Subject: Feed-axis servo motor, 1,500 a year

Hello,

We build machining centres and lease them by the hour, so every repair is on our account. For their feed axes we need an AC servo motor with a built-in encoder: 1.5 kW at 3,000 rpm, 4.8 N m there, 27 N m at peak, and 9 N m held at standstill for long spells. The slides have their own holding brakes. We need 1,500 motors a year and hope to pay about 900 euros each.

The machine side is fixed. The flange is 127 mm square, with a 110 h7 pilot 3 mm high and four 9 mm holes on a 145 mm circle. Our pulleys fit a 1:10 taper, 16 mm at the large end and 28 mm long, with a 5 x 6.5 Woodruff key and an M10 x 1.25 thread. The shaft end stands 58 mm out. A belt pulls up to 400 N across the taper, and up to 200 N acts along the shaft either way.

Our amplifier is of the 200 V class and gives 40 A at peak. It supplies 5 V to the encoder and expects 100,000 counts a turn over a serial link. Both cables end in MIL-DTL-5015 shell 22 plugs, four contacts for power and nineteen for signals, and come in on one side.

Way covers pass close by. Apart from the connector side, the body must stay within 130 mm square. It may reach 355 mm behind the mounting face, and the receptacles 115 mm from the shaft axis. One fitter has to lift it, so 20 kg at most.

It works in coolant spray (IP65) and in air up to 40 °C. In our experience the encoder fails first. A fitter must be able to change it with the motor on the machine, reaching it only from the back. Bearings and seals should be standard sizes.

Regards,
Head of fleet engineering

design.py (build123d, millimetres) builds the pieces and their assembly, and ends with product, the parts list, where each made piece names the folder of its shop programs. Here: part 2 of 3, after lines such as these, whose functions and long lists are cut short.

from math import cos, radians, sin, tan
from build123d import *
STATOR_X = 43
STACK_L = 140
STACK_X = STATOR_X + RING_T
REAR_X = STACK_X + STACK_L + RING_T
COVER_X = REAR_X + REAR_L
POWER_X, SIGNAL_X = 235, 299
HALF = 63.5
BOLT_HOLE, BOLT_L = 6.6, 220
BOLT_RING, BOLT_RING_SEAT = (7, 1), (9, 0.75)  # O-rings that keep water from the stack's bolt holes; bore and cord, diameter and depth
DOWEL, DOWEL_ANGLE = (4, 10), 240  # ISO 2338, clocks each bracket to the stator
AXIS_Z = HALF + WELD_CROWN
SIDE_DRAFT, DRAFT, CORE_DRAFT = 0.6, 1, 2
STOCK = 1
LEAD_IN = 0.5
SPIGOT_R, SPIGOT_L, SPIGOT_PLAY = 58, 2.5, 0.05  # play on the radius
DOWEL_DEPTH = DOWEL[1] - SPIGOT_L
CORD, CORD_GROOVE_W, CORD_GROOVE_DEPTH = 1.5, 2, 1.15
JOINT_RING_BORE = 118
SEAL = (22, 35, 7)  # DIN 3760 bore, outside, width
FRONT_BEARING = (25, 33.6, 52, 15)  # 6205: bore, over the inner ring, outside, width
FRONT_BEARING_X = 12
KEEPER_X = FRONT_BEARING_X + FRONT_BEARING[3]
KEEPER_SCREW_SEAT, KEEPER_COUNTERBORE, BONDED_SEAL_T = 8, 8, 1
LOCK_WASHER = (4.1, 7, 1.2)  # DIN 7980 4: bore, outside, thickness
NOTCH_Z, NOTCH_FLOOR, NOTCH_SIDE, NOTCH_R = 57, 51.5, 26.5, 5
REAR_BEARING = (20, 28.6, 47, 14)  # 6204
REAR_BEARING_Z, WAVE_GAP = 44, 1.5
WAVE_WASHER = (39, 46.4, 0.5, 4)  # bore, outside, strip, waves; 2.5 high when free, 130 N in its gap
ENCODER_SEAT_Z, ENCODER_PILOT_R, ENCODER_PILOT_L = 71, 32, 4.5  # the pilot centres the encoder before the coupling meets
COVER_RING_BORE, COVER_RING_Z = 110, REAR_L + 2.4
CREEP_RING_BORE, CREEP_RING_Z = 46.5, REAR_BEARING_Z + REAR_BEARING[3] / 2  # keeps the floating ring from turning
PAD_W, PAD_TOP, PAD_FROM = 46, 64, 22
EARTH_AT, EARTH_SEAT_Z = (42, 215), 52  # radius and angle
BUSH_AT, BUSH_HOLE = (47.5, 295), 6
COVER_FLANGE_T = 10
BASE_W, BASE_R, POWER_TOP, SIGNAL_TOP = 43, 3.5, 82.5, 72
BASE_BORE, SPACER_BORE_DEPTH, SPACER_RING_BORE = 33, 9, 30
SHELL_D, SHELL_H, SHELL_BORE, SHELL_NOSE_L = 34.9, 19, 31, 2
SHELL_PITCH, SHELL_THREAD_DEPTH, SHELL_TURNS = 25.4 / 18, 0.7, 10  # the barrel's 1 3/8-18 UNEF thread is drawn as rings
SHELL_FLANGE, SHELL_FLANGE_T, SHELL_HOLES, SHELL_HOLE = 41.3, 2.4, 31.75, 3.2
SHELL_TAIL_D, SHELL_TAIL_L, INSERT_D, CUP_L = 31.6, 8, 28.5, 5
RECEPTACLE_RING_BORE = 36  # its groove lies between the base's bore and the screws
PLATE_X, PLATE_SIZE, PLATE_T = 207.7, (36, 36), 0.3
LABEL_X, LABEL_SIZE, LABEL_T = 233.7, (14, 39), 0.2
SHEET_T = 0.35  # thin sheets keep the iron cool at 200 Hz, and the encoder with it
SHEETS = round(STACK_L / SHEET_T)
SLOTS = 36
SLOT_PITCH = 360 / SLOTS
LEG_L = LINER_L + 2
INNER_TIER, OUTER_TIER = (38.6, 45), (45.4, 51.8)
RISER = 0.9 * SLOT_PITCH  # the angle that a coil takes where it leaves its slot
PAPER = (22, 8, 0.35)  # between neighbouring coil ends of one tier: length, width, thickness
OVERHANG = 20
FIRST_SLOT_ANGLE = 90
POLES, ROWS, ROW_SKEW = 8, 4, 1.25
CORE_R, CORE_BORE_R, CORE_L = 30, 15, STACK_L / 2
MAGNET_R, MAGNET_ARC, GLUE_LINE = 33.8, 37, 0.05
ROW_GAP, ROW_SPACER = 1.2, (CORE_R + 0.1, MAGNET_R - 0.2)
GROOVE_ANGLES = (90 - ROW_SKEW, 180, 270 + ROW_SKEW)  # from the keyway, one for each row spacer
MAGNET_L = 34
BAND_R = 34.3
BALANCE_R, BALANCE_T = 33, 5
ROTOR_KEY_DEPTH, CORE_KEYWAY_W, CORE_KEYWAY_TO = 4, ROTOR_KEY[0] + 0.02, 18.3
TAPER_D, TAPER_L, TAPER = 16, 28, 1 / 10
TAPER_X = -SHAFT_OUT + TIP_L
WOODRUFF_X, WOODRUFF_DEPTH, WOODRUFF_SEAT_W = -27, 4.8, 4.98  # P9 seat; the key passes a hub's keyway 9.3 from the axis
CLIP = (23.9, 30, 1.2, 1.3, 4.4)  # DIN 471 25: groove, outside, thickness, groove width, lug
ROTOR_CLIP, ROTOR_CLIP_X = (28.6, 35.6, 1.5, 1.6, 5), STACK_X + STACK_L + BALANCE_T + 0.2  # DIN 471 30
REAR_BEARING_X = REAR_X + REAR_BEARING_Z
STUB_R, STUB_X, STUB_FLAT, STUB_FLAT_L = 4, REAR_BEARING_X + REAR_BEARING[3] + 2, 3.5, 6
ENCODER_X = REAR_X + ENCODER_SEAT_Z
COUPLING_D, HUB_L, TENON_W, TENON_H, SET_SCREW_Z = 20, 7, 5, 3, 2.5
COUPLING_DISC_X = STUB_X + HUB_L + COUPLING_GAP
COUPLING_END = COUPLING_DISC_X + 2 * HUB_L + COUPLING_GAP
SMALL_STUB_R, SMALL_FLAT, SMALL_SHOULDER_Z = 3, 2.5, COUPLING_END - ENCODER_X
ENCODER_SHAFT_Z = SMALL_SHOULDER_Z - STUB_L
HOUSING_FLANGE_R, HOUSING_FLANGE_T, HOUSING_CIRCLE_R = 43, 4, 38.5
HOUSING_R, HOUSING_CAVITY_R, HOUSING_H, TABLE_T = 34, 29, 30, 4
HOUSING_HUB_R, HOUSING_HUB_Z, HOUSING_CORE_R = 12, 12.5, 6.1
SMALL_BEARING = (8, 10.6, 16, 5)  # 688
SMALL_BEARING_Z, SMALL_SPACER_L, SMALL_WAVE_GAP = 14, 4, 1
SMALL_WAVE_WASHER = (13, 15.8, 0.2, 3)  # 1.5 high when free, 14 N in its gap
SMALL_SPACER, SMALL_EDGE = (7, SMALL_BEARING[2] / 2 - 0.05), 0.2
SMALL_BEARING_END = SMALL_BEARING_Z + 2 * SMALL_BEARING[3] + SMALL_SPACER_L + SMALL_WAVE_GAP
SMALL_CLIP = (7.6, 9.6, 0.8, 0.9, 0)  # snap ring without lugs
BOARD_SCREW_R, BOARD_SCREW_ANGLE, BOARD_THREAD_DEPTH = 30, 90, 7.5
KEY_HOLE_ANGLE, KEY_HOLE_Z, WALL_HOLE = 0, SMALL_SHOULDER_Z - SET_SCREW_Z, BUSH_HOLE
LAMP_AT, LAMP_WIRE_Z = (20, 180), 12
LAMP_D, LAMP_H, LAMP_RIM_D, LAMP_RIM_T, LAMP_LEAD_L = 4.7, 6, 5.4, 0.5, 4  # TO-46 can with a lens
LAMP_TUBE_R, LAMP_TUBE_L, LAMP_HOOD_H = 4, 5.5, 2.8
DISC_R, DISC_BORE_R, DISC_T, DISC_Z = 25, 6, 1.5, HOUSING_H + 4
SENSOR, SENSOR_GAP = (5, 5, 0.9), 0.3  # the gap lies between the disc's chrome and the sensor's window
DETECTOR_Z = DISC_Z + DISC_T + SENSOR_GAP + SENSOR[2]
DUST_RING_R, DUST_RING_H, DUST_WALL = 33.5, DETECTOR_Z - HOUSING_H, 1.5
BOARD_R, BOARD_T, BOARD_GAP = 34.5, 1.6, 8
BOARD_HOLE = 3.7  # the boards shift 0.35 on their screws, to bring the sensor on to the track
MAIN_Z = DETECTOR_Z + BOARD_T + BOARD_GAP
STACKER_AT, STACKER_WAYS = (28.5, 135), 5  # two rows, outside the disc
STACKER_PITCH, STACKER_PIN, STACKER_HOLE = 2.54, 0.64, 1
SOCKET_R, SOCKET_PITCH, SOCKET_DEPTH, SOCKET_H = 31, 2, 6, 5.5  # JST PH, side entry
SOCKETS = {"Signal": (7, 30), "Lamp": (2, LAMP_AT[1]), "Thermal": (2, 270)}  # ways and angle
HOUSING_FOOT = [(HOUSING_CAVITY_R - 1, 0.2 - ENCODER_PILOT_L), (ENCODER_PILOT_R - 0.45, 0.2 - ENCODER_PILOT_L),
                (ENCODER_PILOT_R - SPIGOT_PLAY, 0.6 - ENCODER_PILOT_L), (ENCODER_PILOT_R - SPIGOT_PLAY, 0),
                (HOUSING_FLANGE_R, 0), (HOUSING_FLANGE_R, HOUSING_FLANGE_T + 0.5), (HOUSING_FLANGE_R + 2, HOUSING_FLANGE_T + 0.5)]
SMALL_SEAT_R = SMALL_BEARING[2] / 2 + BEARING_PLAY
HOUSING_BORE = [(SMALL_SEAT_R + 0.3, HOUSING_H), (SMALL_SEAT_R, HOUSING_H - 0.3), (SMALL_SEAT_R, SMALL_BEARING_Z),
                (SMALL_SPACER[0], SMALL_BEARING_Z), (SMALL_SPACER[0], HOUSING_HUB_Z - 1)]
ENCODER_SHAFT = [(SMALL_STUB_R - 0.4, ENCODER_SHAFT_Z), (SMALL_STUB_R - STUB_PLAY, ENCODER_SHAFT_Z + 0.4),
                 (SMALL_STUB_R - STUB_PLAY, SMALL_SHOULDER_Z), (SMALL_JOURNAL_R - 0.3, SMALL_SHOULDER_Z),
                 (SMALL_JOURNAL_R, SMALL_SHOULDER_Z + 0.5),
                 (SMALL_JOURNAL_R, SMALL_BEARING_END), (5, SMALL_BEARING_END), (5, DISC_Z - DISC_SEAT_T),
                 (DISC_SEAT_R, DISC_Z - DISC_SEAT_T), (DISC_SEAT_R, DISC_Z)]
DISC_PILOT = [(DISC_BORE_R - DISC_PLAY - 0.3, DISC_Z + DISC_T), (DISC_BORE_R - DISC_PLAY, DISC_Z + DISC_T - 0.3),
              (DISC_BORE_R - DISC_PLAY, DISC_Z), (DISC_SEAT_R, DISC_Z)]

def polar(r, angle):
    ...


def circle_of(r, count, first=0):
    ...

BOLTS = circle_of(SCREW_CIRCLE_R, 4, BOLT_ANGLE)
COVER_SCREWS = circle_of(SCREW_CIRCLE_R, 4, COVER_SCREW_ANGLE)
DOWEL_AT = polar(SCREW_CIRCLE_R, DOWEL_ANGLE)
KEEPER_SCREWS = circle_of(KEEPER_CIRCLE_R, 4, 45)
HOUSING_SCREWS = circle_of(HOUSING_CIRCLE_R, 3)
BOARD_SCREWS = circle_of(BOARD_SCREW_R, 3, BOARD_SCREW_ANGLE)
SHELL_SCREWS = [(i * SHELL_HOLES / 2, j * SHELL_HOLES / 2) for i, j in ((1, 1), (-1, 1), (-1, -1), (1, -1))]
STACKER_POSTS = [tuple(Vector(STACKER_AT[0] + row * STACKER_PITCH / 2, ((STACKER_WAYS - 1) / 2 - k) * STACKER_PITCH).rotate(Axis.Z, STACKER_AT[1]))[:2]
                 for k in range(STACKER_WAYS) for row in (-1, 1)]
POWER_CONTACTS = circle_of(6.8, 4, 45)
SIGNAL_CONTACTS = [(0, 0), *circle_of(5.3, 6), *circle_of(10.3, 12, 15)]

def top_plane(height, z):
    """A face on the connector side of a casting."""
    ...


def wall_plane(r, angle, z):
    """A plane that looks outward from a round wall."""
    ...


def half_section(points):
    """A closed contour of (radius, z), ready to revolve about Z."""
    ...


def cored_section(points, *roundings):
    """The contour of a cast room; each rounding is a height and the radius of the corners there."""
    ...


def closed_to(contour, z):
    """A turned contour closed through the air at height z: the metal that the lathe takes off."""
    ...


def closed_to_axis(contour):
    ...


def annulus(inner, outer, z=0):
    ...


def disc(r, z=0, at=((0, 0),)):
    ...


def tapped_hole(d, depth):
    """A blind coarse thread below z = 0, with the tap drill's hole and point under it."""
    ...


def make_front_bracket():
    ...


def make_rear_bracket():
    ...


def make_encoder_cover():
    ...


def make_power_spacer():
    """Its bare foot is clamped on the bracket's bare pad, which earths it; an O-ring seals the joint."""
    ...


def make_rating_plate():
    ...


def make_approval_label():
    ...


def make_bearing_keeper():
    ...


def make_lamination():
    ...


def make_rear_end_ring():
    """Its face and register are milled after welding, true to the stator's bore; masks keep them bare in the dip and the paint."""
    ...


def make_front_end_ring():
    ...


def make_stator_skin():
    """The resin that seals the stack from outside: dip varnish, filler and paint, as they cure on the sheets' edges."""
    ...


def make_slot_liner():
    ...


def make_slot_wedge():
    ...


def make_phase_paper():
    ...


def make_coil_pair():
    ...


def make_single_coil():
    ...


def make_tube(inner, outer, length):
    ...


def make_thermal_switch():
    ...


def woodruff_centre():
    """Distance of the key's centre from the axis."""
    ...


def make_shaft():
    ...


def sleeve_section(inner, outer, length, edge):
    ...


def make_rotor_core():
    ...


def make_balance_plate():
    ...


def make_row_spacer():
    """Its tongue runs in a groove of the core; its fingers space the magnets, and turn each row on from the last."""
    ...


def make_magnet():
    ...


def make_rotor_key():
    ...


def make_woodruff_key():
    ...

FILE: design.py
# ================================================================ encoder
def housing_casting():
    foot, lean = -ENCODER_PILOT_L - 0.8, tan(radians(CORE_DRAFT))
    under = HOUSING_H - TABLE_T
    with BuildPart() as casting:
        extrude(disc(HOUSING_FLANGE_R + STOCK + 0.2, -STOCK), HOUSING_FLANGE_T + STOCK, taper=CORE_DRAFT)
        extrude(disc(HOUSING_R, HOUSING_FLANGE_T), HOUSING_H + STOCK - HOUSING_FLANGE_T, taper=DRAFT)
        fillet(casting.edges().filter_by(GeomType.CIRCLE).filter_by_position(Axis.Z, HOUSING_FLANGE_T - 0.01, HOUSING_FLANGE_T + 0.01)
               .sort_by(SortBy.RADIUS)[0], 1)
        extrude(disc(ENCODER_PILOT_R + STOCK + 0.2, -STOCK), foot + STOCK, taper=CORE_DRAFT)
        room = [(0, foot), (HOUSING_CAVITY_R + 0.5, foot), (HOUSING_CAVITY_R + 0.5 - (under - foot) * lean, under),
                (HOUSING_HUB_R + 14 * lean, under), (HOUSING_HUB_R, HOUSING_HUB_Z), (HOUSING_CORE_R, HOUSING_HUB_Z),
                (HOUSING_CORE_R - 18 * lean, HOUSING_H + STOCK), (0, HOUSING_H + STOCK)]
        revolve(cored_section(room, (under, 2)), Axis.Z, mode=Mode.SUBTRACT)
        extrude(disc(3.5, under + 1, circle_of(BOARD_SCREW_R - 0.5, 3, BOARD_SCREW_ANGLE)), -10, taper=CORE_DRAFT)
    return casting.part


def make_encoder_housing():
    with BuildPart() as housing:
        add(housing_casting())
        revolve(closed_to(HOUSING_FOOT, -10), Axis.Z, mode=Mode.SUBTRACT)
        extrude(disc(HOUSING_R + 1, HOUSING_H), 2, mode=Mode.SUBTRACT)
        revolve(closed_to_axis(HOUSING_BORE), Axis.Z, mode=Mode.SUBTRACT)
        extrude(disc(4.5 / 2, 0, HOUSING_SCREWS), HOUSING_FLANGE_T, mode=Mode.SUBTRACT)
        extrude(disc(LAMP_TUBE_R + 0.25, HOUSING_H, [polar(*LAMP_AT)]), -TABLE_T - 1, mode=Mode.SUBTRACT)
        with Locations(*[(x, y, HOUSING_H) for x, y in BOARD_SCREWS]):
            add(tapped_hole(3, BOARD_THREAD_DEPTH), mode=Mode.SUBTRACT)
        # ways for the coupling's key and for the lamp's wires
        with Locations(wall_plane(HOUSING_R, KEY_HOLE_ANGLE, KEY_HOLE_Z), wall_plane(HOUSING_R, LAMP_AT[1], LAMP_WIRE_Z)):
            Cylinder(WALL_HOLE / 2, 14, mode=Mode.SUBTRACT)
    return housing.part


def make_encoder_shaft():
    with BuildPart() as shaft:
        revolve(closed_to_axis([*ENCODER_SHAFT, *DISC_PILOT[-2::-1]]), Axis.Z)
        extrude(annulus(SMALL_CLIP[0] / 2, 5, SMALL_BEARING_Z), -SMALL_CLIP[3], mode=Mode.SUBTRACT)
        with BuildSketch(top_plane(SMALL_FLAT, ENCODER_SHAFT_Z)):
            Rectangle(10, 2 * STUB_FLAT_L)
        extrude(amount=1, mode=Mode.SUBTRACT)
    return shaft.part


def make_bearing_spacer():
    with BuildPart() as spacer:
        revolve(sleeve_section(*SMALL_SPACER, SMALL_SPACER_L, SMALL_EDGE), Axis.Z)
    return spacer.part


def make_dust_ring():
    """A shallow cup round the code disc. Its spigot centres it in the bearing seat, and its tube holds the lamp and clocks the ring."""
    lamp, spigot, rim = [polar(*LAMP_AT)], HOUSING_H - SMALL_BEARING_END - 0.2, DUST_RING_R - DUST_WALL - 0.1
    with BuildPart() as ring:
        extrude(disc(DUST_RING_R), DUST_RING_H, taper=DRAFT)
        room = [(0, DUST_RING_H), (rim, DUST_RING_H), (rim - 0.1, DUST_WALL), (0, DUST_WALL)]
        revolve(cored_section(room, (DUST_WALL, 0.6)), Axis.Z, mode=Mode.SUBTRACT)
        extrude(disc(3.2, DUST_WALL, BOARD_SCREWS), DUST_RING_H - DUST_WALL, taper=DRAFT)
        extrude(disc(SMALL_SEAT_R - 0.1), -spigot)
        extrude(disc(LAMP_TUBE_R, 0, lamp), -LAMP_TUBE_L, taper=DRAFT)
        extrude(disc(LAMP_TUBE_R, 0, lamp), LAMP_HOOD_H, taper=DRAFT)
        extrude(disc(LAMP_D / 2 + 0.03, LAMP_HOOD_H, lamp), -LAMP_HOOD_H - LAMP_TUBE_L, taper=-0.5, mode=Mode.SUBTRACT)
        extrude(disc(6.5, -spigot), spigot + DUST_WALL, mode=Mode.SUBTRACT)
        extrude(disc(3.3 / 2, 0, BOARD_SCREWS), DUST_RING_H, taper=-0.5, mode=Mode.SUBTRACT)
    return ring.part


def make_board():
    with BuildPart() as board:
        extrude(disc(BOARD_R), BOARD_T)
        with Locations(*BOARD_SCREWS):
            Hole(BOARD_HOLE / 2)
        with Locations(*STACKER_POSTS):
            Hole(STACKER_HOLE / 2)
    return board.part


def make_detector_board():
    return make_board()


def make_main_board():
    return make_board()


def make_photo_sensor():
    with BuildPart() as sensor:
        Box(*SENSOR, align=(Align.CENTER, Align.CENTER, Align.MAX))
    return sensor.part


def make_lamp():
    with BuildPart() as lamp:
        extrude(disc(LAMP_RIM_D / 2), -LAMP_RIM_T)
        extrude(disc(LAMP_D / 2), LAMP_H)
        fillet(lamp.edges().sort_by(Axis.Z)[-1], 1.5)
        Box(3, 0.5, LAMP_LEAD_L + LAMP_RIM_T, align=(Align.CENTER, Align.CENTER, Align.MAX))
    return lamp.part


def make_stacker():
    with BuildPart() as stacker:
        with Locations(Rot(0, 0, STACKER_AT[1]) * Pos(STACKER_AT[0], 0)):
            Box(2 * STACKER_PITCH, STACKER_WAYS * STACKER_PITCH, BOARD_GAP, align=(Align.CENTER, Align.CENTER, Align.MIN))
            with GridLocations(STACKER_PITCH, STACKER_PITCH, 2, STACKER_WAYS):
                Box(STACKER_PIN, STACKER_PIN, BOARD_GAP, align=(Align.CENTER, Align.CENTER, Align.MIN), mode=Mode.SUBTRACT)
    return stacker.part


def make_stacker_pin():
    with BuildPart() as pin:
        with Locations((0, 0, BOARD_GAP / 2)):
            Box(STACKER_PIN, STACKER_PIN, BOARD_GAP + 2 * BOARD_T + 1.6)
    return pin.part


def plug_outline(ways, play):
    """A plug seen along its wires, with the rib that keys it."""
    with BuildSketch(Plane.YZ) as outline:
        with Locations((0, 2.5)):
            Rectangle(SOCKET_PITCH * ways + 1.8 + play, 3.6 + play)
        with Locations((0, 4.4)):
            Rectangle(1.5 + play, 1 + play)
    return outline.sketch


def make_socket(ways):
    """Its mouth lies at x = 0 and looks along +X."""
    with BuildPart() as socket:
        Box(SOCKET_DEPTH, SOCKET_PITCH * ways + 3.9, SOCKET_H, align=(Align.MAX, Align.CENTER, Align.MIN))
        extrude(plug_outline(ways, 0.02), 1 - SOCKET_DEPTH, mode=Mode.SUBTRACT)
        with Locations((-SOCKET_DEPTH, 0, 0)):
            with GridLocations(0, SOCKET_PITCH, 1, ways):
                Box(2.6, 0.5, 0.3, align=(Align.MAX, Align.CENTER, Align.MIN))
    return socket.part


def make_plug(ways):
    with BuildPart() as plug:
        extrude(plug_outline(ways, 0), 1 - SOCKET_DEPTH)
        extrude(plug_outline(ways, 0), 2)
    return plug.part


def make_coupling_hub(bore_r):
    with BuildPart() as hub:
        extrude(disc(COUPLING_D / 2), HUB_L)
        with BuildSketch(Plane.XY.offset(HUB_L)):
            Circle(COUPLING_D / 2)
            Rectangle(TENON_W, COUPLING_D, mode=Mode.INTERSECT)
        extrude(amount=TENON_H)
        chamfer(hub.edges().group_by(Axis.Z)[-1].filter_by(Axis.Y), LEAD_IN)
        Hole(bore_r)
        chamfer(hub.edges().group_by(Axis.Z)[0].sort_by(SortBy.RADIUS)[0], 0.3)
        with Locations(top_plane(COUPLING_D / 2, SET_SCREW_Z)):
            Hole(3 / 2, COUPLING_D / 2 - 2)
    return hub.part


def make_coupling_disc():
    with BuildPart() as centre:
        extrude(disc(COUPLING_D / 2), HUB_L)
        Box(TENON_W, COUPLING_D, 2 * TENON_H, mode=Mode.SUBTRACT)
        with Locations((0, 0, HUB_L)):
            Box(COUPLING_D, TENON_W, 2 * TENON_H, mode=Mode.SUBTRACT)
        levels = centre.edges().group_by(Axis.Z)
        chamfer((levels[0] + levels[-1]).filter_by(GeomType.LINE), LEAD_IN)
    return centre.part


# ================================================================ standard parts
def make_cap_screw(d, length):
    head, key = {4: (7, 3), 6: (10, 5)}[d]
    with BuildPart() as screw:
        revolve(closed_to_axis([(0.38 * d, -length), (d / 2, 0.12 * d - length), (d / 2, 0), (head / 2, 0),
                                (head / 2, 0.9 * d), (0.45 * head, d)]), Axis.Z)
        with BuildSketch(Plane.XY.offset(d)):
            RegularPolygon(key / 2, 6, major_radius=False)
        extrude(amount=-0.55 * d, mode=Mode.SUBTRACT)
    return screw.part


def make_pan_screw(d, length):
    head, height = {3: (5.6, 2.4), 4: (8, 3.1)}[d]
    with BuildPart() as screw:
        revolve(closed_to_axis([(0.38 * d, -length), (d / 2, 0.12 * d - length), (d / 2, 0), (head / 2, 0), (head / 2, height)]), Axis.Z)
        fillet(screw.edges().sort_by(Axis.Z)[-1], 0.5 * height)
        with BuildSketch(Plane.XY.offset(height)):
            Rectangle(0.5 * head, 0.2 * d)
            Rectangle(0.2 * d, 0.5 * head)
        extrude(amount=-0.55 * height, mode=Mode.SUBTRACT)
    return screw.part


def make_set_screw(length):
    with BuildPart() as screw:
        revolve(closed_to_axis([(1.14, -length), (1.5, 0.36 - length), (1.5, 0)]), Axis.Z)
        with BuildSketch():
            RegularPolygon(0.75, 6, major_radius=False)
        extrude(amount=-1.6, mode=Mode.SUBTRACT)
    return screw.part


def make_inner_ring(size):
    return make_tube(size[0] / 2, size[1] / 2, size[3])


def make_outer_ring(size):
    with BuildPart() as ring:
        extrude(annulus(size[1] / 2 + 0.25, size[2] / 2), size[3])
        chamfer(ring.edges().filter_by(GeomType.CIRCLE).group_by(SortBy.RADIUS)[-1], 0.3)
    return ring.part


def make_washer(bore, outside, thickness):
    return make_tube(bore / 2, outside / 2, thickness)


def make_circlip(size):
    groove, outside, thickness, _, lug = size
    with BuildPart() as clip:
        with BuildSketch():
            if lug:
                Circle(groove / 2 + lug)
                Rectangle(2.6 * lug, outside, align=(Align.CENTER, Align.MIN), mode=Mode.INTERSECT)
            Circle(outside / 2)
            if lug:
                with Locations(*[polar((groove + lug) / 2, 90 + side * 14) for side in (-1, 1)]):
                    Circle(1, mode=Mode.SUBTRACT)
            Circle(groove / 2, mode=Mode.SUBTRACT)
            Rectangle(groove / 8, outside, align=(Align.CENTER, Align.MIN), mode=Mode.SUBTRACT)
        extrude(amount=thickness)
    return clip.part


def make_dowel():
    with BuildPart() as dowel:
        extrude(disc(DOWEL[0] / 2), DOWEL[1])
        chamfer(dowel.edges().filter_by(GeomType.CIRCLE), 0.4)
    return dowel.part


def make_wave_washer(size, gap):
    """Drawn 0.2 higher than the gap that it presses in."""
    bore, outside, strip, waves = size
    rise = (gap + 0.2 - strip) / 2
    rims = [Edge.make_spline([Vector(*polar(d / 2, a), rise * (1 + cos(radians(waves * a))) - 0.1) for a in range(0, 360, 15)], periodic=True)
            for d in (bore, outside)]
    with BuildPart() as washer:
        extrude(Face.make_surface_from_curves(*rims), strip, dir=(0, 0, 1))
    return washer.part


def make_lip_seal():
    """Its rubber case is 0.2 over its bore; the open side lies at the top."""
    shaft, outside, width = SEAL[0] / 2, SEAL[1] / 2 + 0.1, SEAL[2]
    with BuildPart() as seal:
        revolve(half_section([(shaft + 0.6, 0), (outside, 0), (outside, width), (outside - 1.5, width), (outside - 1.5, 1.5),
                              (shaft + 1.8, 1.5), (shaft + 2.2, width - 1), (shaft + 0.8, width - 1), (shaft - 0.2, width - 2)]), Axis.Z)
    return seal.part


def make_o_ring(bore, cord=CORD):
    with BuildPart() as ring:
        Torus((bore + cord) / 2, cord / 2)
    return ring.part


def make_wire_bush():
    with BuildPart() as bush:
        revolve(half_section([(1.3, -8), (BUSH_HOLE / 2 + 0.1, -8), (BUSH_HOLE / 2 + 0.1, 0), (4, 0), (4, 1.5), (1.3, 1.5)]), Axis.Z)
    return bush.part


def make_ring_lug():
    with BuildPart() as lug:
        with BuildSketch():
            Circle(4)
            Rectangle(9, 4, align=(Align.MIN, Align.CENTER))
            Circle(4.3 / 2, mode=Mode.SUBTRACT)
        extrude(amount=0.8)
        with BuildSketch(Plane.YZ.offset(7)):
            with Locations((0, 2.1)):
                Circle(2.1)
        extrude(amount=6)
    return lug.part


def make_shell():
    """Z = 0 is the underside of the flange."""
    top, root = SHELL_FLANGE_T + SHELL_H, SHELL_D / 2 - SHELL_THREAD_DEPTH
    nose = top - SHELL_NOSE_L
    ridges = [(SHELL_D / 2 if k % 2 else root, nose - k * SHELL_PITCH / 2) for k in range(2 * SHELL_TURNS - 1, -1, -1)]
    with BuildPart() as shell:
        with BuildSketch():
            RectangleRounded(SHELL_FLANGE, SHELL_FLANGE, 3)
            with Locations(*SHELL_SCREWS):
                Circle(SHELL_HOLE / 2, mode=Mode.SUBTRACT)
        extrude(amount=SHELL_FLANGE_T)
        revolve(closed_to_axis([(SHELL_TAIL_D / 2, -SHELL_TAIL_L), (SHELL_TAIL_D / 2, 0), (SHELL_D / 2, 0),
                                *ridges, (root, top - LEAD_IN), (root - LEAD_IN, top)]), Axis.Z)
        revolve(closed_to_axis([(INSERT_D / 2, -SHELL_TAIL_L), (INSERT_D / 2, 4), (SHELL_BORE / 2, 4), (SHELL_BORE / 2, top)]),
                Axis.Z, mode=Mode.SUBTRACT)
        with Locations((SHELL_BORE / 2, 0, 4)):  # polarising key
            Box(2.4, 2, top - 6, align=(Align.CENTER, Align.CENTER, Align.MIN))
    return shell.part


def make_insert(contacts, d):
    with BuildPart() as insert:
        extrude(disc(INSERT_D / 2, -SHELL_TAIL_L), SHELL_TAIL_L + 4)
        with Locations(*contacts):
            Hole(d / 2)
    return insert.part


def make_contact(d):
    with BuildPart() as contact:
        extrude(disc(d / 2, -SHELL_TAIL_L - CUP_L), SHELL_TAIL_L + CUP_L + 17)
        fillet(contact.edges().sort_by(Axis.Z)[-1], 0.4 * d)
    return contact.part


# ================================================================ assembly
def at(x, across=(0, 0), turn=0):
    """A piece's place at station x, with its Z rearward."""
    return Location(Plane.YZ) * Pos(across[0], across[1] + AXIS_Z, x) * Rot(0, 0, turn)


def upright(x, height, across=(0, 0)):
    """A place on the connector side, with Z upward."""
    return Pos(x + across[0], across[1], AXIS_Z + height)


def on_far_side(x):
    """A place on the drafted side of the rear bracket."""
    return Pos(x, HALF - (COVER_X + STOCK - x) * tan(radians(SIDE_DRAFT)), AXIS_Z) * Rot(0, 0, SIDE_DRAFT) * Rot(-90, 0, 0)


FORWARD = Rot(180, 0, 0)
STACK_MID = STACK_X + STACK_L / 2
COIL_TOP = STACK_MID + LEG_L / 2 + OVERHANG
POWER_FOOT, SIGNAL_FOOT = POWER_TOP, SIGNAL_TOP  # the flanges lie on metal, over their O-rings
PAIR_SLOTS = [phase + first for phase in (0, 12, 24) for first in (0, 18)]  # U, U, V, V, W, W
SINGLE_SLOTS = [slot + 9 for slot in PAIR_SLOTS]
PHASE_STARTS = (18, 12, 24)  # the pairs at which U, V and W begin
MAIN_TOP = ENCODER_X + MAIN_Z + BOARD_T
EARTH_X = REAR_X + EARTH_SEAT_Z
OUTER_R, INNER_R = sum(OUTER_TIER) / 2, sum(INNER_TIER) / 2
SWITCH_AT = (OUTER_R, BUSH_AT[1])


def slot_angle(slot):
    return FIRST_SLOT_ANGLE + slot * SLOT_PITCH


def row_x(row):
    return STACK_MID + ROW_GAP / 2 + (row - ROWS / 2) * (MAGNET_L + ROW_GAP)


def paper_places(end):
    """On the flank of each coil end, toward its neighbour of another phase; end is -1 at the front and 1 at the rear."""
    x = STACK_MID + end * (LEG_L / 2 + OVERHANG - 1 - PAPER[0] / 2)
    return [at(x, turn=slot_angle(slot) - RISER / 2) * Location(Plane((r, 0, 0), x_dir=(0, 0, 1), z_dir=(0, -1, 0)))
            for slots, r in ((PAIR_SLOTS, OUTER_TIER[0] + PAPER[1] / 2), (SINGLE_SLOTS, INNER_TIER[1] - PAPER[1] / 2)) for slot in slots]


def pole_angle(pole, row=(ROWS - 1) / 2):
    return (pole + 0.5) * 360 / POLES + (row - (ROWS - 1) / 2) * ROW_SKEW


def socket_place(name):
    angle = SOCKETS[name][1]
    return at(MAIN_TOP, polar(SOCKET_R, angle), angle)


# ================================================================ wiring
def point(x, r, angle, aside=0):
    """A place by station, radius and angle; aside shifts it along the tangent."""
    return Vector(x, 0, AXIS_Z) + way(0, r, aside, angle)


def way(rearward, outward, around, angle):
    return Vector(rearward, outward, around).rotate(Axis.X, angle)


def wire(d, colour, *stops):
    return {"d": d, "finish": f"{colour} plastic",
            "through": [["stator", [round(v, 2) for v in place], [round(v, 3) for v in heading.normalized()]] for place, heading in stops]}


REARWARD, UP = Vector(1, 0, 0), Vector(0, 0, 1)
COIL_START, COIL_FINISH = 0.7, 4.3  # slots on from a coil's first one
PHASE_COLOURS = ("red", "white", "black")
CUP_DROP = SHELL_TAIL_L + CUP_L
LEAD_D, LOOP_R, LOOP_END = 3, 50.5, 38


def cup(x, foot, contact, below=0):
    return Vector(x + contact[0], contact[1], AXIS_Z + foot - CUP_DROP - below)


def into_power_contact(k):
    return [(cup(POWER_X, POWER_FOOT, POWER_CONTACTS[k], below), UP) for below in (9, 0)]


def into_plug(name, k):
    ways, angle = SOCKETS[name]
    return point(MAIN_TOP + 2.5, SOCKET_R + 2, angle, (k - (ways - 1) / 2) * SOCKET_PITCH), way(0, -1, 0, angle)


def coil_link(colour, from_r, from_slot, to_r, to_slot):
    """A sleeved link on the rear coil ends; it rises over the tail of the link before it."""
    a, b = slot_angle(from_slot + COIL_FINISH), slot_angle(to_slot + COIL_START)
    stops = [(a + share * (b - a), from_r + share * (to_r - from_r), rise, slope)
             for share, rise, slope in ((0, 0, 1.2), (0.3, 5.5, -0.05), (0.68, 1.3, -0.12), (1, 0, -0.1))]
    return wire(LEAD_D, colour, *[(point(COIL_TOP + rise, r, angle), way(slope, (to_r - from_r) / 42, 1, angle))
                                  for angle, r, rise, slope in stops])


def star_link(slot):
    a = slot_angle(slot + COIL_FINISH)
    return wire(LEAD_D, "yellow", (point(COIL_TOP, INNER_R, a), way(1.7, 0, 1, a)),
                (point(COIL_TOP + 10.5, INNER_R, a + 30), way(0, 0, 1, a + 30)), (point(COIL_TOP, INNER_R, a + 60), way(-1.7, 0, 1, a + 60)))


def winding_links():
    """Pair, single, pair, single in series in each phase; the three last coils meet in the star point."""
    tiers = ((OUTER_R, INNER_R), (INNER_R, OUTER_R), (OUTER_R, INNER_R))
    links = [coil_link(colour, from_r, first + 9 * k, to_r, first + 9 * (k + 1))
             for first, colour in zip(PHASE_STARTS, PHASE_COLOURS) for k, (from_r, to_r) in enumerate(tiers)]
    return links + [star_link(first + 27) for first in sorted(PHASE_STARTS)[:2]]


def phase_lead(phase, end, rise, *last):
    """It is laced to the coil ends and runs up one side, outside the guard sleeve, with 25 of slack for soldering the receptacle."""
    start = slot_angle(PHASE_STARTS[phase] + COIL_START)
    sense = 1 if end > start else -1
    first = start + 17 * sense
    stops, slope = round(abs(end - first) / 40), rise / (LOOP_R * radians(abs(end - first)))
    angles = [first + (end - first) * k / stops for k in range(stops + 1)]
    run = [(point(COIL_TOP + 11.5 + rise * k / stops, LOOP_R, a), way(slope, 0, sense, a)) for k, a in enumerate(angles)]
    return wire(LEAD_D, PHASE_COLOURS[phase], (point(COIL_TOP, OUTER_R, start), way(1, 0.1, 0.35 * sense, start)), *run, *last)


def power_leads():
    lug_x, lug_angle = EARTH_X - 2.1, EARTH_AT[1]
    return [
        phase_lead(0, 360 + LOOP_END, 13, (point(238, 47.5, 68), way(0.15, 0.2, 1, 68)), *into_power_contact(0)),
        phase_lead(1, 180 - LOOP_END, 3, (point(228, 47.5, 112), way(0.12, 0.2, -1, 112)), *into_power_contact(2)),
        phase_lead(2, 360 + LOOP_END, 3, (point(228, 47.5, 68), way(0.12, 0.2, 1, 68)), *into_power_contact(1)),
        wire(LEAD_D, "green", (point(lug_x, EARTH_AT[0], lug_angle, -13), way(0, 0, -1, lug_angle)),
             *[(point(lug_x + 0.7, LOOP_R, a), way(0, 0, -1, a)) for a in (170, 180 - LOOP_END)],
             (point(239.8, 47.5, 112), way(0, 0.2, -1, 112)), *into_power_contact(3)),
    ]


def signal_harness():
    """It goes nearly once round the encoder, so that the cover can be drawn off before the plug is pulled."""
    wires = []
    for k, colour in enumerate(("red", "black", "blue", "white", "orange", "yellow", "green")):
        dx, dr = (v * 0.24 for v in SIGNAL_CONTACTS[k])
        loop = [(point(x + dx, 47.5 + dr, angle), way(0, 0, 1, angle))
                for x, angle in ((SIGNAL_X, 113), (SIGNAL_X, 160), (SIGNAL_X, 210), (SIGNAL_X, 260), (302, 310), (309, 368))]
        wires.append(wire(1.1, colour, (cup(SIGNAL_X, SIGNAL_FOOT, SIGNAL_CONTACTS[k]), -UP), *loop, into_plug("Signal", k)))
    return wires


def lamp_leads():
    r, angle = LAMP_AT
    foot, hole = ENCODER_X + HOUSING_H - LAMP_TUBE_L - LAMP_RIM_T - LAMP_LEAD_L, ENCODER_X + LAMP_WIRE_Z
    return [wire(1, colour, (point(foot, r, angle, side), -REARWARD),
                 *[(point(hole, through, angle, 0.6 * side), way(0, 1, 0, angle)) for through in (r + 6, HOUSING_R + 2)],
                 (point(hole + 6, 42, angle, side), REARWARD), (point(MAIN_TOP - 4, 40, angle, side), REARWARD), into_plug("Lamp", k))
            for k, (colour, side) in enumerate((("red", -1), ("black", 1)))]


def thermal_leads():
    r, angle = BUSH_AT
    socket = SOCKETS["Thermal"][1]
    return [wire(1.1, "blue", (point(COIL_TOP + 3.5, OUTER_R, angle, 4 * side), REARWARD),
                 *[(point(x, r, angle, 0.6 * side), REARWARD) for x in (COIL_TOP + 17, ENCODER_X + 5)],
                 (point(285, 41, (angle + socket) / 2, side), way(1, -0.2, -0.8, (angle + socket) / 2)),
                 (point(MAIN_TOP - 4, 40, socket, side), REARWARD), into_plug("Thermal", k))
            for k, side in enumerate((-1, 1))]


# ================================================================ words of the product
def copies(piece, last, first=1):
    return [f"{piece}-{n}" for n in range(first, last + 1)]


def put(names, source, travel):
    return {"put": [names] if isinstance(names, str) else names, "from": source, "travel": travel}


def made(folder, material, finish, **more):
    return {"folder": folder, "material": material, "finish": finish, **more}


def bought(name, finish, material, grams, **more):
    return {"bought": name, "finish": finish, "material": material, "grams": grams, **more}


def thread(d, pitch, start, end, male=False):
    return {"male": male, "d": d, "pitch": pitch, "from": list(start), "to": list(end)}


if __name__ == "__main__":
    lamination, liner, wedge, paper = make_lamination(), make_slot_liner(), make_slot_wedge(), make_phase_paper()
    coil_pair, single_coil, magnet = make_coil_pair(), make_single_coil(), make_magnet()
    core, balance_plate, row_spacer = make_rotor_core(), make_balance_plate(), make_row_spacer()
    separator = make_tube(INNER_TIER[1], OUTER_TIER[0], OVERHANG - 1)
    shell, dowel, stacker_pin = make_shell(), make_dowel(), make_stacker_pin()
    joint_ring, receptacle_ring = make_o_ring(JOINT_RING_BORE), make_o_ring(RECEPTACLE_RING_BORE)
    small_inner, small_outer = make_inner_ring(SMALL_BEARING), make_outer_ring(SMALL_BEARING)
    m3_wave, m4_wave, m4_lock = make_tube(1.6, 3.5, 0.5), make_tube(2.15, 4.5, 0.5), make_washer(*LOCK_WASHER)
    m4_lock_t, bolt_ring = LOCK_WASHER[2], make_o_ring(*BOLT_RING)
    ring_sink = CORD_GROOVE_DEPTH / 2
    assembly = Compound(children=[
        at(0) * make_front_bracket(),  # Front bracket-1
        at(REAR_X) * make_rear_bracket(),  # Rear bracket-1
        at(COVER_X) * make_encoder_cover(),  # Encoder cover-1
        at(STACK_X) * make_front_end_ring(),  # Front end ring-1
        at(STACK_X + STACK_L) * make_rear_end_ring(),  # Rear end ring-1
        *[at(x, DOWEL_AT) * dowel for x in (STATOR_X - DOWEL_DEPTH, REAR_X - SPIGOT_L)],  # Dowel
        *[at(STACK_X + k * SHEET_T) * lamination for k in range(SHEETS)],  # Lamination
        at(STACK_X) * make_stator_skin(),  # Stator skin-1
        *[at(STACK_MID, turn=slot_angle(k)) * liner for k in range(SLOTS)],  # Slot liner
        *[at(STACK_MID, turn=slot_angle(k)) * wedge for k in range(SLOTS)],  # Slot wedge
        *[at(STACK_MID, turn=slot_angle(slot)) * coil_pair for slot in PAIR_SLOTS],  # Coil pair
        *[at(STACK_MID, turn=slot_angle(slot)) * single_coil for slot in SINGLE_SLOTS],  # Single coil
        *[at(x) * separator for x in (2 * STACK_MID - COIL_TOP, COIL_TOP - OVERHANG + 1)],  # Phase separator
        *[place * paper for end in (-1, 1) for place in paper_places(end)],  # Phase paper
        at(COIL_TOP, polar(*SWITCH_AT), SWITCH_AT[1]) * make_thermal_switch(),  # Thermal switch-1
        *[at(x) * joint_ring for x in (STATOR_X - ring_sink, REAR_X + ring_sink)],  # Joint O-ring
        *[at(x, p) * bolt_ring for x in (STATOR_X - BOLT_RING_SEAT[1] / 2, REAR_X + BOLT_RING_SEAT[1] / 2) for p in BOLTS],  # Bolt O-ring

        at(REAR_X + COVER_RING_Z) * make_o_ring(COVER_RING_BORE),  # Cover O-ring-1
        at(REAR_X + CREEP_RING_Z) * make_o_ring(CREEP_RING_BORE),  # Bearing O-ring-1
        *[at(REAR_X + NOTCH_Z, p) * make_washer(6.7, 10, BONDED_SEAL_T) for p in BOLTS],  # Bolt washer
        *[at(REAR_X + NOTCH_Z + BONDED_SEAL_T, p) * make_cap_screw(6, BOLT_L) for p in BOLTS],  # Through bolt
        *[at(COVER_X + COVER_FLANGE_T, p) * m4_lock for p in COVER_SCREWS],  # Cover washer
        *[at(COVER_X + COVER_FLANGE_T + m4_lock_t, p) * make_cap_screw(4, 20) for p in COVER_SCREWS],  # Cover screw
        on_far_side(PLATE_X) * make_rating_plate(),  # Rating plate-1
        on_far_side(LABEL_X) * make_approval_label(),  # Approval label-1
        # bearings, and the seal with its lip toward the machine's oil
        at(SEAL[2]) * FORWARD * make_lip_seal(),  # Lip seal-1
        at(FRONT_BEARING_X) * make_outer_ring(FRONT_BEARING),  # Front bearing outer-1
        at(FRONT_BEARING_X) * make_inner_ring(FRONT_BEARING),  # Front bearing inner-1
        at(KEEPER_X) * make_bearing_keeper(),  # Bearing keeper-1
        *[at(KEEPER_SCREW_SEAT - BONDED_SEAL_T, p) * make_washer(4.1, 7, BONDED_SEAL_T) for p in KEEPER_SCREWS],  # Sealing washer
        *[at(KEEPER_SCREW_SEAT - BONDED_SEAL_T, p) * FORWARD * make_cap_screw(4, 25) for p in KEEPER_SCREWS],  # Keeper screw
        at(REAR_BEARING_X) * make_outer_ring(REAR_BEARING),  # Rear bearing outer-1
        at(REAR_BEARING_X) * make_inner_ring(REAR_BEARING),  # Rear bearing inner-1
        at(REAR_BEARING_X + REAR_BEARING[3]) * make_wave_washer(WAVE_WASHER, WAVE_GAP),  # Wave washer-1
        # rotor
        at(0) * make_shaft(),  # Shaft-1
        at(WOODRUFF_X, (woodruff_centre(), 0), -90) * make_woodruff_key(),  # Woodruff key-1
        at(FRONT_BEARING_X - CLIP[2]) * make_circlip(CLIP),  # Circlip-1
        at(STACK_MID, (0, CORE_BORE_R - ROTOR_KEY_DEPTH)) * make_rotor_key(),  # Rotor key-1
        *[at(x, turn=90) * core for x in (STACK_X, STACK_MID)],  # Rotor core
        *[at(x) * balance_plate for x in (STACK_X - BALANCE_T, STACK_X + STACK_L)],  # Balance plate
        at(ROTOR_CLIP_X) * make_circlip(ROTOR_CLIP),  # Rotor circlip-1
        *[at(row_x(row), turn=pole_angle(k, row)) * magnet for row in range(ROWS) for k in range(POLES)],  # Magnet
        *[at(row_x(row) + MAGNET_L, turn=90 + angle) * row_spacer for row, angle in enumerate(GROOVE_ANGLES)],  # Row spacer
        at(STACK_X) * make_tube(MAGNET_R, BAND_R, STACK_L),  # Banding-1
        at(STUB_X) * make_coupling_hub(STUB_R),  # Coupling hub-1
        at(COUPLING_DISC_X) * make_coupling_disc(),  # Coupling disc-1
        at(COUPLING_END, turn=KEY_HOLE_ANGLE + 90) * FORWARD * make_coupling_hub(SMALL_STUB_R),  # Encoder hub-1
        at(STUB_X) * Location(wall_plane(STUB_FLAT + 6, 90, SET_SCREW_Z)) * make_set_screw(6),  # Set screw-1
        at(ENCODER_X) * Location(wall_plane(SMALL_FLAT + 6, KEY_HOLE_ANGLE, KEY_HOLE_Z)) * make_set_screw(6),  # Set screw-2
        # encoder
        at(ENCODER_X) * make_encoder_housing(),  # Encoder housing-1
        *[at(ENCODER_X + HOUSING_FLANGE_T, p) * m4_lock for p in HOUSING_SCREWS],  # Encoder washer
        *[at(ENCODER_X + HOUSING_FLANGE_T + m4_lock_t, p) * make_cap_screw(4, 12) for p in HOUSING_SCREWS],  # Encoder screw
        *[at(ENCODER_X + z) * small_outer for z in (SMALL_BEARING_Z, SMALL_BEARING_END - SMALL_BEARING[3])],  # Encoder bearing outer
        *[at(ENCODER_X + z) * small_inner for z in (SMALL_BEARING_Z, SMALL_BEARING_END - SMALL_BEARING[3])],  # Encoder bearing inner
        at(ENCODER_X + SMALL_BEARING_Z + SMALL_BEARING[3]) * make_bearing_spacer(),  # Bearing spacer-1
        at(ENCODER_X + SMALL_BEARING_Z + SMALL_BEARING[3] + SMALL_SPACER_L) * make_wave_washer(SMALL_WAVE_WASHER, SMALL_WAVE_GAP),  # Encoder wave washer-1
        at(ENCODER_X, turn=KEY_HOLE_ANGLE - 90) * make_encoder_shaft(),  # Encoder shaft-1
        at(ENCODER_X + SMALL_BEARING_Z - SMALL_CLIP[2]) * make_circlip(SMALL_CLIP),  # Encoder circlip-1
        at(ENCODER_X + DISC_Z) * make_tube(DISC_BORE_R, DISC_R, DISC_T),  # Code disc-1
        at(ENCODER_X + HOUSING_H) * make_dust_ring(),  # Dust ring-1
        at(ENCODER_X + HOUSING_H - LAMP_TUBE_L, polar(*LAMP_AT), LAMP_AT[1] + 90) * make_lamp(),  # Lamp-1
        at(ENCODER_X + DETECTOR_Z, polar(*LAMP_AT), LAMP_AT[1]) * make_photo_sensor(),  # Photo sensor-1
        at(ENCODER_X + DETECTOR_Z) * make_detector_board(),  # Detector board-1
        at(ENCODER_X + DETECTOR_Z + BOARD_T) * make_stacker(),  # Board stacker-1
        *[at(ENCODER_X + DETECTOR_Z + BOARD_T, p, STACKER_AT[1]) * stacker_pin for p in STACKER_POSTS],  # Stacker contact
        *[at(ENCODER_X + DETECTOR_Z + BOARD_T, p) * make_tube(1.6, 2.75, BOARD_GAP) for p in BOARD_SCREWS],  # Board spacer
        at(ENCODER_X + MAIN_Z) * make_main_board(),  # Main board-1
        *[at(MAIN_TOP, p) * m3_wave for p in BOARD_SCREWS],  # Board washer
        *[at(MAIN_TOP + 0.5, p) * make_pan_screw(3, 25) for p in BOARD_SCREWS],  # Board screw
        socket_place("Signal") * make_socket(7),  # Signal socket-1
        socket_place("Signal") * make_plug(7),  # Signal plug-1
        *[socket_place(name) * make_socket(2) for name in ("Lamp", "Thermal")],  # Two-way socket
        *[socket_place(name) * make_plug(2) for name in ("Lamp", "Thermal")],  # Two-way plug
        at(ENCODER_X, polar(*BUSH_AT)) * make_wire_bush(),  # Wire bush-1
        at(ENCODER_X) * Location(wall_plane(HOUSING_R, LAMP_AT[1], LAMP_WIRE_Z)) * make_wire_bush(),  # Wire bush-2
        # earth and connectors
        at(EARTH_X, polar(*EARTH_AT), EARTH_AT[1] - 90) * FORWARD * make_ring_lug(),  # Earth lug-1
        at(EARTH_X - 1.3, polar(*EARTH_AT)) * m4_wave,  # M4 spring washer-1
        at(EARTH_X - 1.3, polar(*EARTH_AT)) * FORWARD * make_pan_screw(4, 8),  # Earth screw-1
        upright(POWER_X, PAD_TOP) * make_power_spacer(),  # Power spacer-1
        upright(POWER_X, PAD_TOP + ring_sink) * make_o_ring(SPACER_RING_BORE),  # Spacer O-ring-1
        *[upright(x, h - ring_sink) * receptacle_ring for x, h in ((POWER_X, POWER_TOP), (SIGNAL_X, SIGNAL_TOP))],  # Receptacle O-ring
        upright(POWER_X, POWER_FOOT) * shell,  # Power receptacle-1
        upright(POWER_X, POWER_FOOT) * make_insert(POWER_CONTACTS, 3.6),  # Power insert-1
        *[upright(POWER_X, POWER_FOOT, p) * make_contact(3.6) for p in POWER_CONTACTS],  # Power contact
        upright(SIGNAL_X, SIGNAL_FOOT) * shell,  # Signal receptacle-1
        upright(SIGNAL_X, SIGNAL_FOOT) * make_insert(SIGNAL_CONTACTS, 1.6),  # Signal insert-1
        *[upright(SIGNAL_X, SIGNAL_FOOT, p) * make_contact(1.6) for p in SIGNAL_CONTACTS],  # Signal contact
        *[upright(x, h + SHELL_FLANGE_T, p) * m3_wave for x, h in ((POWER_X, POWER_FOOT), (SIGNAL_X, SIGNAL_FOOT)) for p in SHELL_SCREWS],  # M3 spring washer
        *[upright(POWER_X, POWER_FOOT + SHELL_FLANGE_T + 0.5, p) * make_pan_screw(3, 30) for p in SHELL_SCREWS],  # Power screw
        *[upright(SIGNAL_X, SIGNAL_FOOT + SHELL_FLANGE_T + 0.5, p) * make_pan_screw(3, 10) for p in SHELL_SCREWS],  # Signal screw
    ])

    PAINT = "#484a50 paint"
    FRONT, REAR, ABOVE, BEHIND = [-1, 0, 0], [1, 0, 0], [0, 0, 1], [0, 1, 0]
    POWER_PLUG = "receptacle MS3102A22-22P, 4 contacts, 46 A 500 V"
    SIGNAL_PLUG = "receptacle MS3102A22-14P, 19 contacts, 13 A"
    STACKER = "board-to-board pin header 2 x 5, 2.54 mm pitch, 8 high, 3 A"
    MAGNET_WIRE = "enamelled copper wire 0.8 mm class F, 6 strands, 8 turns a coil, 230 V 11.4 A"
    stack = ["Front end ring-1", *copies("Lamination", SHEETS), "Rear end ring-1"]
    magnet_rows = [copies("Magnet", POLES * (row + 1), POLES * row + 1) for row in range(ROWS)]
    power_receptacle = ["Power receptacle-1", "Power insert-1", *copies("Power contact", len(POWER_CONTACTS))]
    signal_receptacle = ["Signal receptacle-1", "Signal insert-1", *copies("Signal contact", len(SIGNAL_CONTACTS))]
    stacker = ["Board stacker-1", *copies("Stacker contact", len(STACKER_POSTS))]
    coupling = ["Coupling hub-1", "Coupling disc-1", "Encoder hub-1"]
    coils = [*copies("Coil pair", 6), *copies("Single coil", 6)]
    papers = copies("Phase paper", 2 * len(coils))

    def outward(angle):
        return [round(v, 4) for v in way(0, 1, 0, angle)]

    product = {
        "name": "AC servo motor 1.5 kW with encoder",
        "yearly": 1500,
        "pieces": {
            "Front bracket": made("front_bracket", "aluminium A356", PAINT),
            "Rear bracket": made("rear_bracket", "aluminium A356", PAINT),
            "Encoder cover": made("encoder_cover", "aluminium A356", PAINT),
            "Power spacer": made("power_spacer", "aluminium 6061-T6", PAINT),
            "Front end ring": made("front_end_ring", "mild steel S235", PAINT),
            "Rear end ring": made("rear_end_ring", "mild steel S235", PAINT),
            "Lamination": made("lamination", "electrical steel M270-35A", "steel"),
            "Slot liner": made("slot_liner", "PET", "white plastic", flexible=True),
            "Slot wedge": made("slot_wedge", "PET", "#d9c9a0 plastic", flexible=True),
            "Phase paper": made("phase_paper", "PET", "white plastic", flexible=True),
            "Bearing keeper": made("bearing_keeper", "structural steel S355", "zinc steel"),
            "Shaft": made("shaft", "steel C45", "steel"),
            "Rotor core": made("rotor_core", "steel C45", "steel"),
            "Balance plate": made("balance_plate", "aluminium 6061-T6", "aluminium"),
            "Row spacer": made("row_spacer", "PBT-GF30", "black plastic"),
            "Encoder housing": made("encoder_housing", "aluminium A356", "aluminium"),
            "Encoder shaft": made("encoder_shaft", "stainless steel 303", "stainless steel"),
            "Bearing spacer": made("bearing_spacer", "stainless steel 304", "stainless steel"),
            "Dust ring": made("dust_ring", "PBT-GF30", "black plastic"),
            "Detector board": made("detector_board", "FR4", "green plastic"),
            "Main board": made("main_board", "FR4", "green plastic"),
            "Rating plate": made("rating_plate", "aluminium 1050-H14", "#2b2725 paint"),
            "Approval label": made("approval_label", "PET", "white plastic"),
            "Stator skin": bought("epoxy impregnating resin, dipped, cured and painted", PAINT, "resin", 30),
            "Coil pair": bought(MAGNET_WIRE, "copper", "copper", 180),
            "Single coil": bought(MAGNET_WIRE + ", inner tier", "copper", "copper", 93),
            "Phase separator": bought("aramid insulating tape 0.4 x 19", "#e8dfc0 plastic", "aramid paper", 2),
            "Thermal switch": bought("thermal switch, normally closed, 120 C, 250 V 2 A, in a 4 kV sleeve", "white plastic", "PBT-GF30", 2),
            "Magnet": bought("NdFeB N35SH arc magnet R33.8 x R30 x 34, 37 degrees", "nickel", "neodymium alloy", 20),
            "Banding": bought("resin-bound glass banding tape", "#d8cf9a plastic", "glass fibre", 28),
            "Rotor key": bought("parallel key DIN 6885 A 8x7x125", "steel", "steel C45", 54),
            "Woodruff key": bought("Woodruff key DIN 6888 5x6.5", "steel", "steel C45", 3),
            "Circlip": bought("circlip DIN 471 25x1.2", "blackened steel", "spring steel", 2, flexible=True),
            "Rotor circlip": bought("circlip DIN 471 30x1.5", "blackened steel", "spring steel", 3.3, flexible=True),
            "Encoder circlip": bought("snap ring without lugs, for a shaft of 8, 0.8 thick", "blackened steel", "spring steel", 0.2, flexible=True),
            "Wave washer": bought("bearing preload wave washer 39 x 46.4 x 0.5, four waves, free height 2.5, 130 N at 1.5",
                                  "blackened steel", "spring steel", 2, flexible=True),
            "Encoder wave washer": bought("bearing preload wave washer 13 x 15.8 x 0.2, three waves, free height 1.5, 14 N at 1",
                                          "blackened steel", "spring steel", 0.1, flexible=True),
            "Dowel": {"bought": f"ISO2338 {DOWEL[0]}x{DOWEL[1]}"},
            "Lip seal": bought("radial shaft seal DIN 3760 A 22x35x7", "black rubber", "rubber NBR", 7),
            "Front bearing outer": {"bought": "BEARING 6205"},
            "Front bearing inner": {"bought": "BEARING 6205"},
            "Rear bearing outer": {"bought": "BEARING 6204"},
            "Rear bearing inner": {"bought": "BEARING 6204"},
            "Encoder bearing outer": {"bought": "BEARING 688"},
            "Encoder bearing inner": {"bought": "BEARING 688"},
            "Joint O-ring": {"bought": f"ORING {JOINT_RING_BORE}x{CORD}"},
            "Cover O-ring": {"bought": f"ORING {COVER_RING_BORE}x{CORD}"},
            "Bearing O-ring": {"bought": f"ORING {CREEP_RING_BORE}x{CORD}"},
            "Bolt O-ring": {"bought": f"ORING {BOLT_RING[0]}x{BOLT_RING[1]}"},
            "Spacer O-ring": {"bought": f"ORING {SPACER_RING_BORE}x{CORD}"},
            "Receptacle O-ring": {"bought": f"ORING {RECEPTACLE_RING_BORE}x{CORD}"},
            "Sealing washer": bought("bonded sealing washer 4.1 x 7 x 1", "zinc steel", "steel DC01", 0.2),
            **{name: bought(f"Oldham hub {COUPLING_D}, bore {2 * r}", "aluminium", "aluminium 7075-T6", grams,
                            threads=[thread(3, 0.5, (0, COUPLING_D / 2, SET_SCREW_Z), (0, r, SET_SCREW_Z))])
               for name, r, grams in (("Coupling hub", STUB_R, 5.5), ("Encoder hub", SMALL_STUB_R, 6))},
            "Coupling disc": bought(f"Oldham torque disc {COUPLING_D}, push fit on its tenons, 150 C", "#b8a888 plastic", "PEEK", 2.1),
            "Set screw": {"bought": "ISO4026 M3x6"},  # set with thread locker
            "Code disc": bought("glass code disc 50 x 12 x 1.5, 2500 lines at R20, index, and U, V, W tracks for 8 poles", "clear", "glass", 7),
            #: the quarter-line phase is fixed on the chip, and each channel is read push-pull
            "Photo sensor": bought("phased-array encoder photo IC for this disc, optoQFN32 5 x 5, 5 V, differential sine, cosine and index, "
                                   "U, V, W, lamp control", "black plastic", "epoxy", 0.1),
            # it lights only the sensor, through the disc, and blurs the 50 um lines by 10 um across the gap
            "Lamp": bought("point-source infrared LED 850 nm 20 mA with collimating lens, TO-46, beam 4 across, parallel within 1 degree",
                           "nickel", "steel", 0.3),
            "Board stacker": bought(STACKER, "black plastic", "PBT-GF30", 0.7),
            "Stacker contact": bought(STACKER, "gold", "brass C260", 0.05),
            "Board spacer": bought("spacer 5.5 x 3.2 x 8", "nickel", "brass C360", 1),
            "Signal socket": bought("socket JST S7B-PH-SM4-TB, 2 A", "white plastic", "PA6", 0.6),
            "Signal plug": bought("plug JST PHR-7, 2 A", "white plastic", "PA6", 0.4),
            "Two-way socket": bought("socket JST S2B-PH-SM4-TB, 2 A", "white plastic", "PA6", 0.3),
            "Two-way plug": bought("plug JST PHR-2, 2 A", "white plastic", "PA6", 0.1),
            "Wire bush": bought("rubber grommet 6 x 2.6 x 8", "black rubber", "rubber NBR", 0.3),
            "Earth lug": bought("ring terminal M4, 2.5 mm2, protective earth", "tin", "copper", 1),
            "Power receptacle": bought(POWER_PLUG, "black paint", "aluminium A380", 21),
            "Power insert": bought(POWER_PLUG, "#1d2a4a plastic", "bakelite", 11),
            "Power contact": bought(POWER_PLUG, "silver", "brass C360", 2.5),
            "Signal receptacle": bought(SIGNAL_PLUG, "black paint", "aluminium A380", 21),
            "Signal insert": bought(SIGNAL_PLUG, "#1d2a4a plastic", "bakelite", 11),
            "Signal contact": bought(SIGNAL_PLUG, "gold", "brass C360", 0.5),
            "Through bolt": bought(f"motor tie bolt M6 x {BOLT_L} with socket head, class 10.9", PAINT, "alloy steel 42CrMo4", 52,
                                   threads=[thread(6, 1, (0, 0, 24 - BOLT_L), (0, 0, -BOLT_L), male=True)]),  # set with thread locker
            "Bolt washer": bought("bonded sealing washer 6.7 x 10 x 1", PAINT, "steel DC01", 0.3),
            "Cover screw": {"bought": "ISO4762 M4x20", "finish": PAINT},
            "Cover washer": bought("spring washer DIN 7980 4", PAINT, "spring steel", 0.2),
            "Encoder washer": bought("spring washer DIN 7980 4, zinc plated", "zinc steel", "spring steel", 0.2),
            "Board washer": {"bought": "DIN137 M3"},
            "M4 spring washer": {"bought": "DIN137 M4"},
            "M3 spring washer": {"bought": "DIN137 M3", "finish": PAINT},
            "Keeper screw": {"bought": "ISO4762 M4x25"},  # set with thread locker
            "Encoder screw": {"bought": "ISO4762 M4x12"},
            "Board screw": {"bought": "ISO7045 M3x25"},
            "Earth screw": {"bought": "ISO7045 M4x8"},
            "Power screw": {"bought": "ISO7045 M3x30", "finish": PAINT},
            "Signal screw": {"bought": "ISO7045 M3x10", "finish": PAINT},
        },
        "bodies": {
            "stator": ["Front bracket-1"],
            # the coupling's disc slides a little in its hubs, and the encoder's shaft runs in its own bearings; all turn as one
            "rotor": ["Shaft-1", "Woodruff key-1", "Circlip-1", "Rotor key-1", *copies("Rotor core", 2), *copies("Balance plate", 2),
                      "Rotor circlip-1", *copies("Magnet", POLES * ROWS), *copies("Row spacer", ROWS - 1), "Banding-1",
                      "Front bearing inner-1", "Rear bearing inner-1", *coupling, *copies("Set screw", 2), "Encoder shaft-1", "Encoder circlip-1",
                      *copies("Encoder bearing inner", 2), "Code disc-1"],
        },
        "joins": [
            # eight TIG seams along the stack; the dip resin seals the sheets' faces between them
            *[[a, b, "weld"] for a, b in zip(stack, stack[1:])],
            *[["Stator skin-1", name, "glue"] for name in stack],
            *[[name, f"Lamination-{SHEETS // 2}", "glue"] for name in copies("Slot liner", SLOTS)],
            *[[f"{coil}-{n + 1}", f"Slot liner-{slot % SLOTS + 1}", "glue"]
              for coil, slots in (("Coil pair", PAIR_SLOTS), ("Single coil", SINGLE_SLOTS)) for n, slot in enumerate(slots)],
            *[[f"Slot wedge-{(slot + k) % SLOTS + 1}", f"{coil}-{n + 1}", "glue"]
              for coil, slots, legs in (("Coil pair", PAIR_SLOTS, (0, 1, 4, 5)), ("Single coil", SINGLE_SLOTS, (0, 5)))
              for n, slot in enumerate(slots) for k in legs],
            *[[name, "Coil pair-1", "glue"] for name in copies("Phase separator", 2)],
            *[[name, coil, "glue"] for name, coil in zip(papers, 2 * coils)],
            ["Thermal switch-1", "Coil pair-2", "glue"],
            ["Dowel-1", "Front bracket-1", "press"],
            ["Dowel-2", "Rear bracket-1", "press"],
            # the cores and the front balance plate go on warm; the cores are keyed, and a circlip backs the row
            *[[name, "Shaft-1", "press"] for name in (*copies("Rotor core", 2), *copies("Balance plate", 2), "Woodruff key-1",
                                                      "Front bearing inner-1", "Rear bearing inner-1")],
            *[[name, f"Rotor core-{row // 2 + 1}", "glue"] for row, names in enumerate(magnet_rows) for name in names],
            *[[f"Row spacer-{row + 1}", magnet_rows[row][0], "glue"] for row in range(ROWS - 1)],
            ["Banding-1", "Magnet-1", "glue"],
            *[[name, "Shaft-1", "snap"] for name in ("Circlip-1", "Rotor circlip-1")],
            ["Lip seal-1", "Front bracket-1", "press"],
            # this ring floats between its balls and the wave washer; the O-ring only grips it against turning
            ["Bearing O-ring-1", "Rear bearing outer-1", "press"],
            # encoder
            *[[name, "Encoder shaft-1", "press"] for name in copies("Encoder bearing inner", 2)],
            # the wave washer pushes the outer rings apart, so that their glue cures with the bearings preloaded
            *[[name, "Encoder housing-1", "glue"] for name in copies("Encoder bearing outer", 2)],
            ["Encoder circlip-1", "Encoder shaft-1", "snap"],
            ["Code disc-1", "Encoder shaft-1", "glue"],
            ["Lamp-1", "Dust ring-1", "glue"],
            ["Photo sensor-1", "Detector board-1", "solder"],
            *[[name, board, "solder"] for name in stacker[1:] for board in ("Detector board-1", "Main board-1")],
            *[[name, "Main board-1", "solder"] for name in ("Signal socket-1", *copies("Two-way socket", 2))],
            # friction-lock plugs, pulled by hand
            ["Signal plug-1", "Signal socket-1", "press"],
            *[[f"Two-way plug-{n}", f"Two-way socket-{n}", "press"] for n in (1, 2)],
            ["Wire bush-1", "Rear bracket-1", "press"],
            ["Wire bush-2", "Encoder housing-1", "press"],
            ["Rating plate-1", "Rear bracket-1", "glue"],
            ["Approval label-1", "Rear bracket-1", "glue"],
        ],
        "joints": [{"name": "shaft", "type": "hinge", "on": "stator", "moves": "rotor", "at": [0, 0, AXIS_Z], "axis": [1, 0, 0]}],
        # Hot, 0.79 N m an ampere: 4.8 N m at 3000 rpm with 6.1 A, 9 N m at standstill with 11.4 A, 27 N m peak with 34 A.
        "drives": [{"joint": "shaft", "by": ["Coil pair-1", "Magnet-1"], "rated": 4.8, "peak": 27, "speed": 18000, "brake": False}],
        "tools": [{"on": "Shaft-1", "at": [TAPER_X + TAPER_L / 2, 0, AXIS_Z], "payload_kg": 40}],
        # Rails and what they feed. The amplifier, with its fuses, stop circuit and dynamic brake, stands in the machine's cabinet.
        #   U, V, W: 200 V class from the amplifier, 11.4 A lasting, 34 A peak; 46 A contacts, 2.5 mm2 leads, star winding.
        #   Earth: fourth power contact, green lead, ring lug on a screw of its own in the rear bracket; bare joint faces
        #     and screws carry it on to stator, flange, cover, spacer and shells. The shaft has it only through its bearings.
        #   5 V, under 0.2 A from the amplifier: signal contacts, red and black wires, J1 of the main board, which makes 3.3 V.
        #   Data pair (blue, white), request pair (orange, yellow), shield (green): J1, past a TVS array on each pair, to the RS-422 transceiver.
        #   Detector board: 5 V through the board stacker; it sends back sine, cosine, index, U, V, W and the lamp's current.
        #   Lamp: about 20 mA from J2.
        #   Thermal switch: blue pair to J3, an input of the processor, which reports it to the amplifier.
        #   Encoder heat: a thermistor on the main board; the processor raises an alarm at 85 C, which stops the amplifier.
        "cables": [*power_leads(), *winding_links(), *signal_harness(), *lamp_leads(), *thermal_leads()],
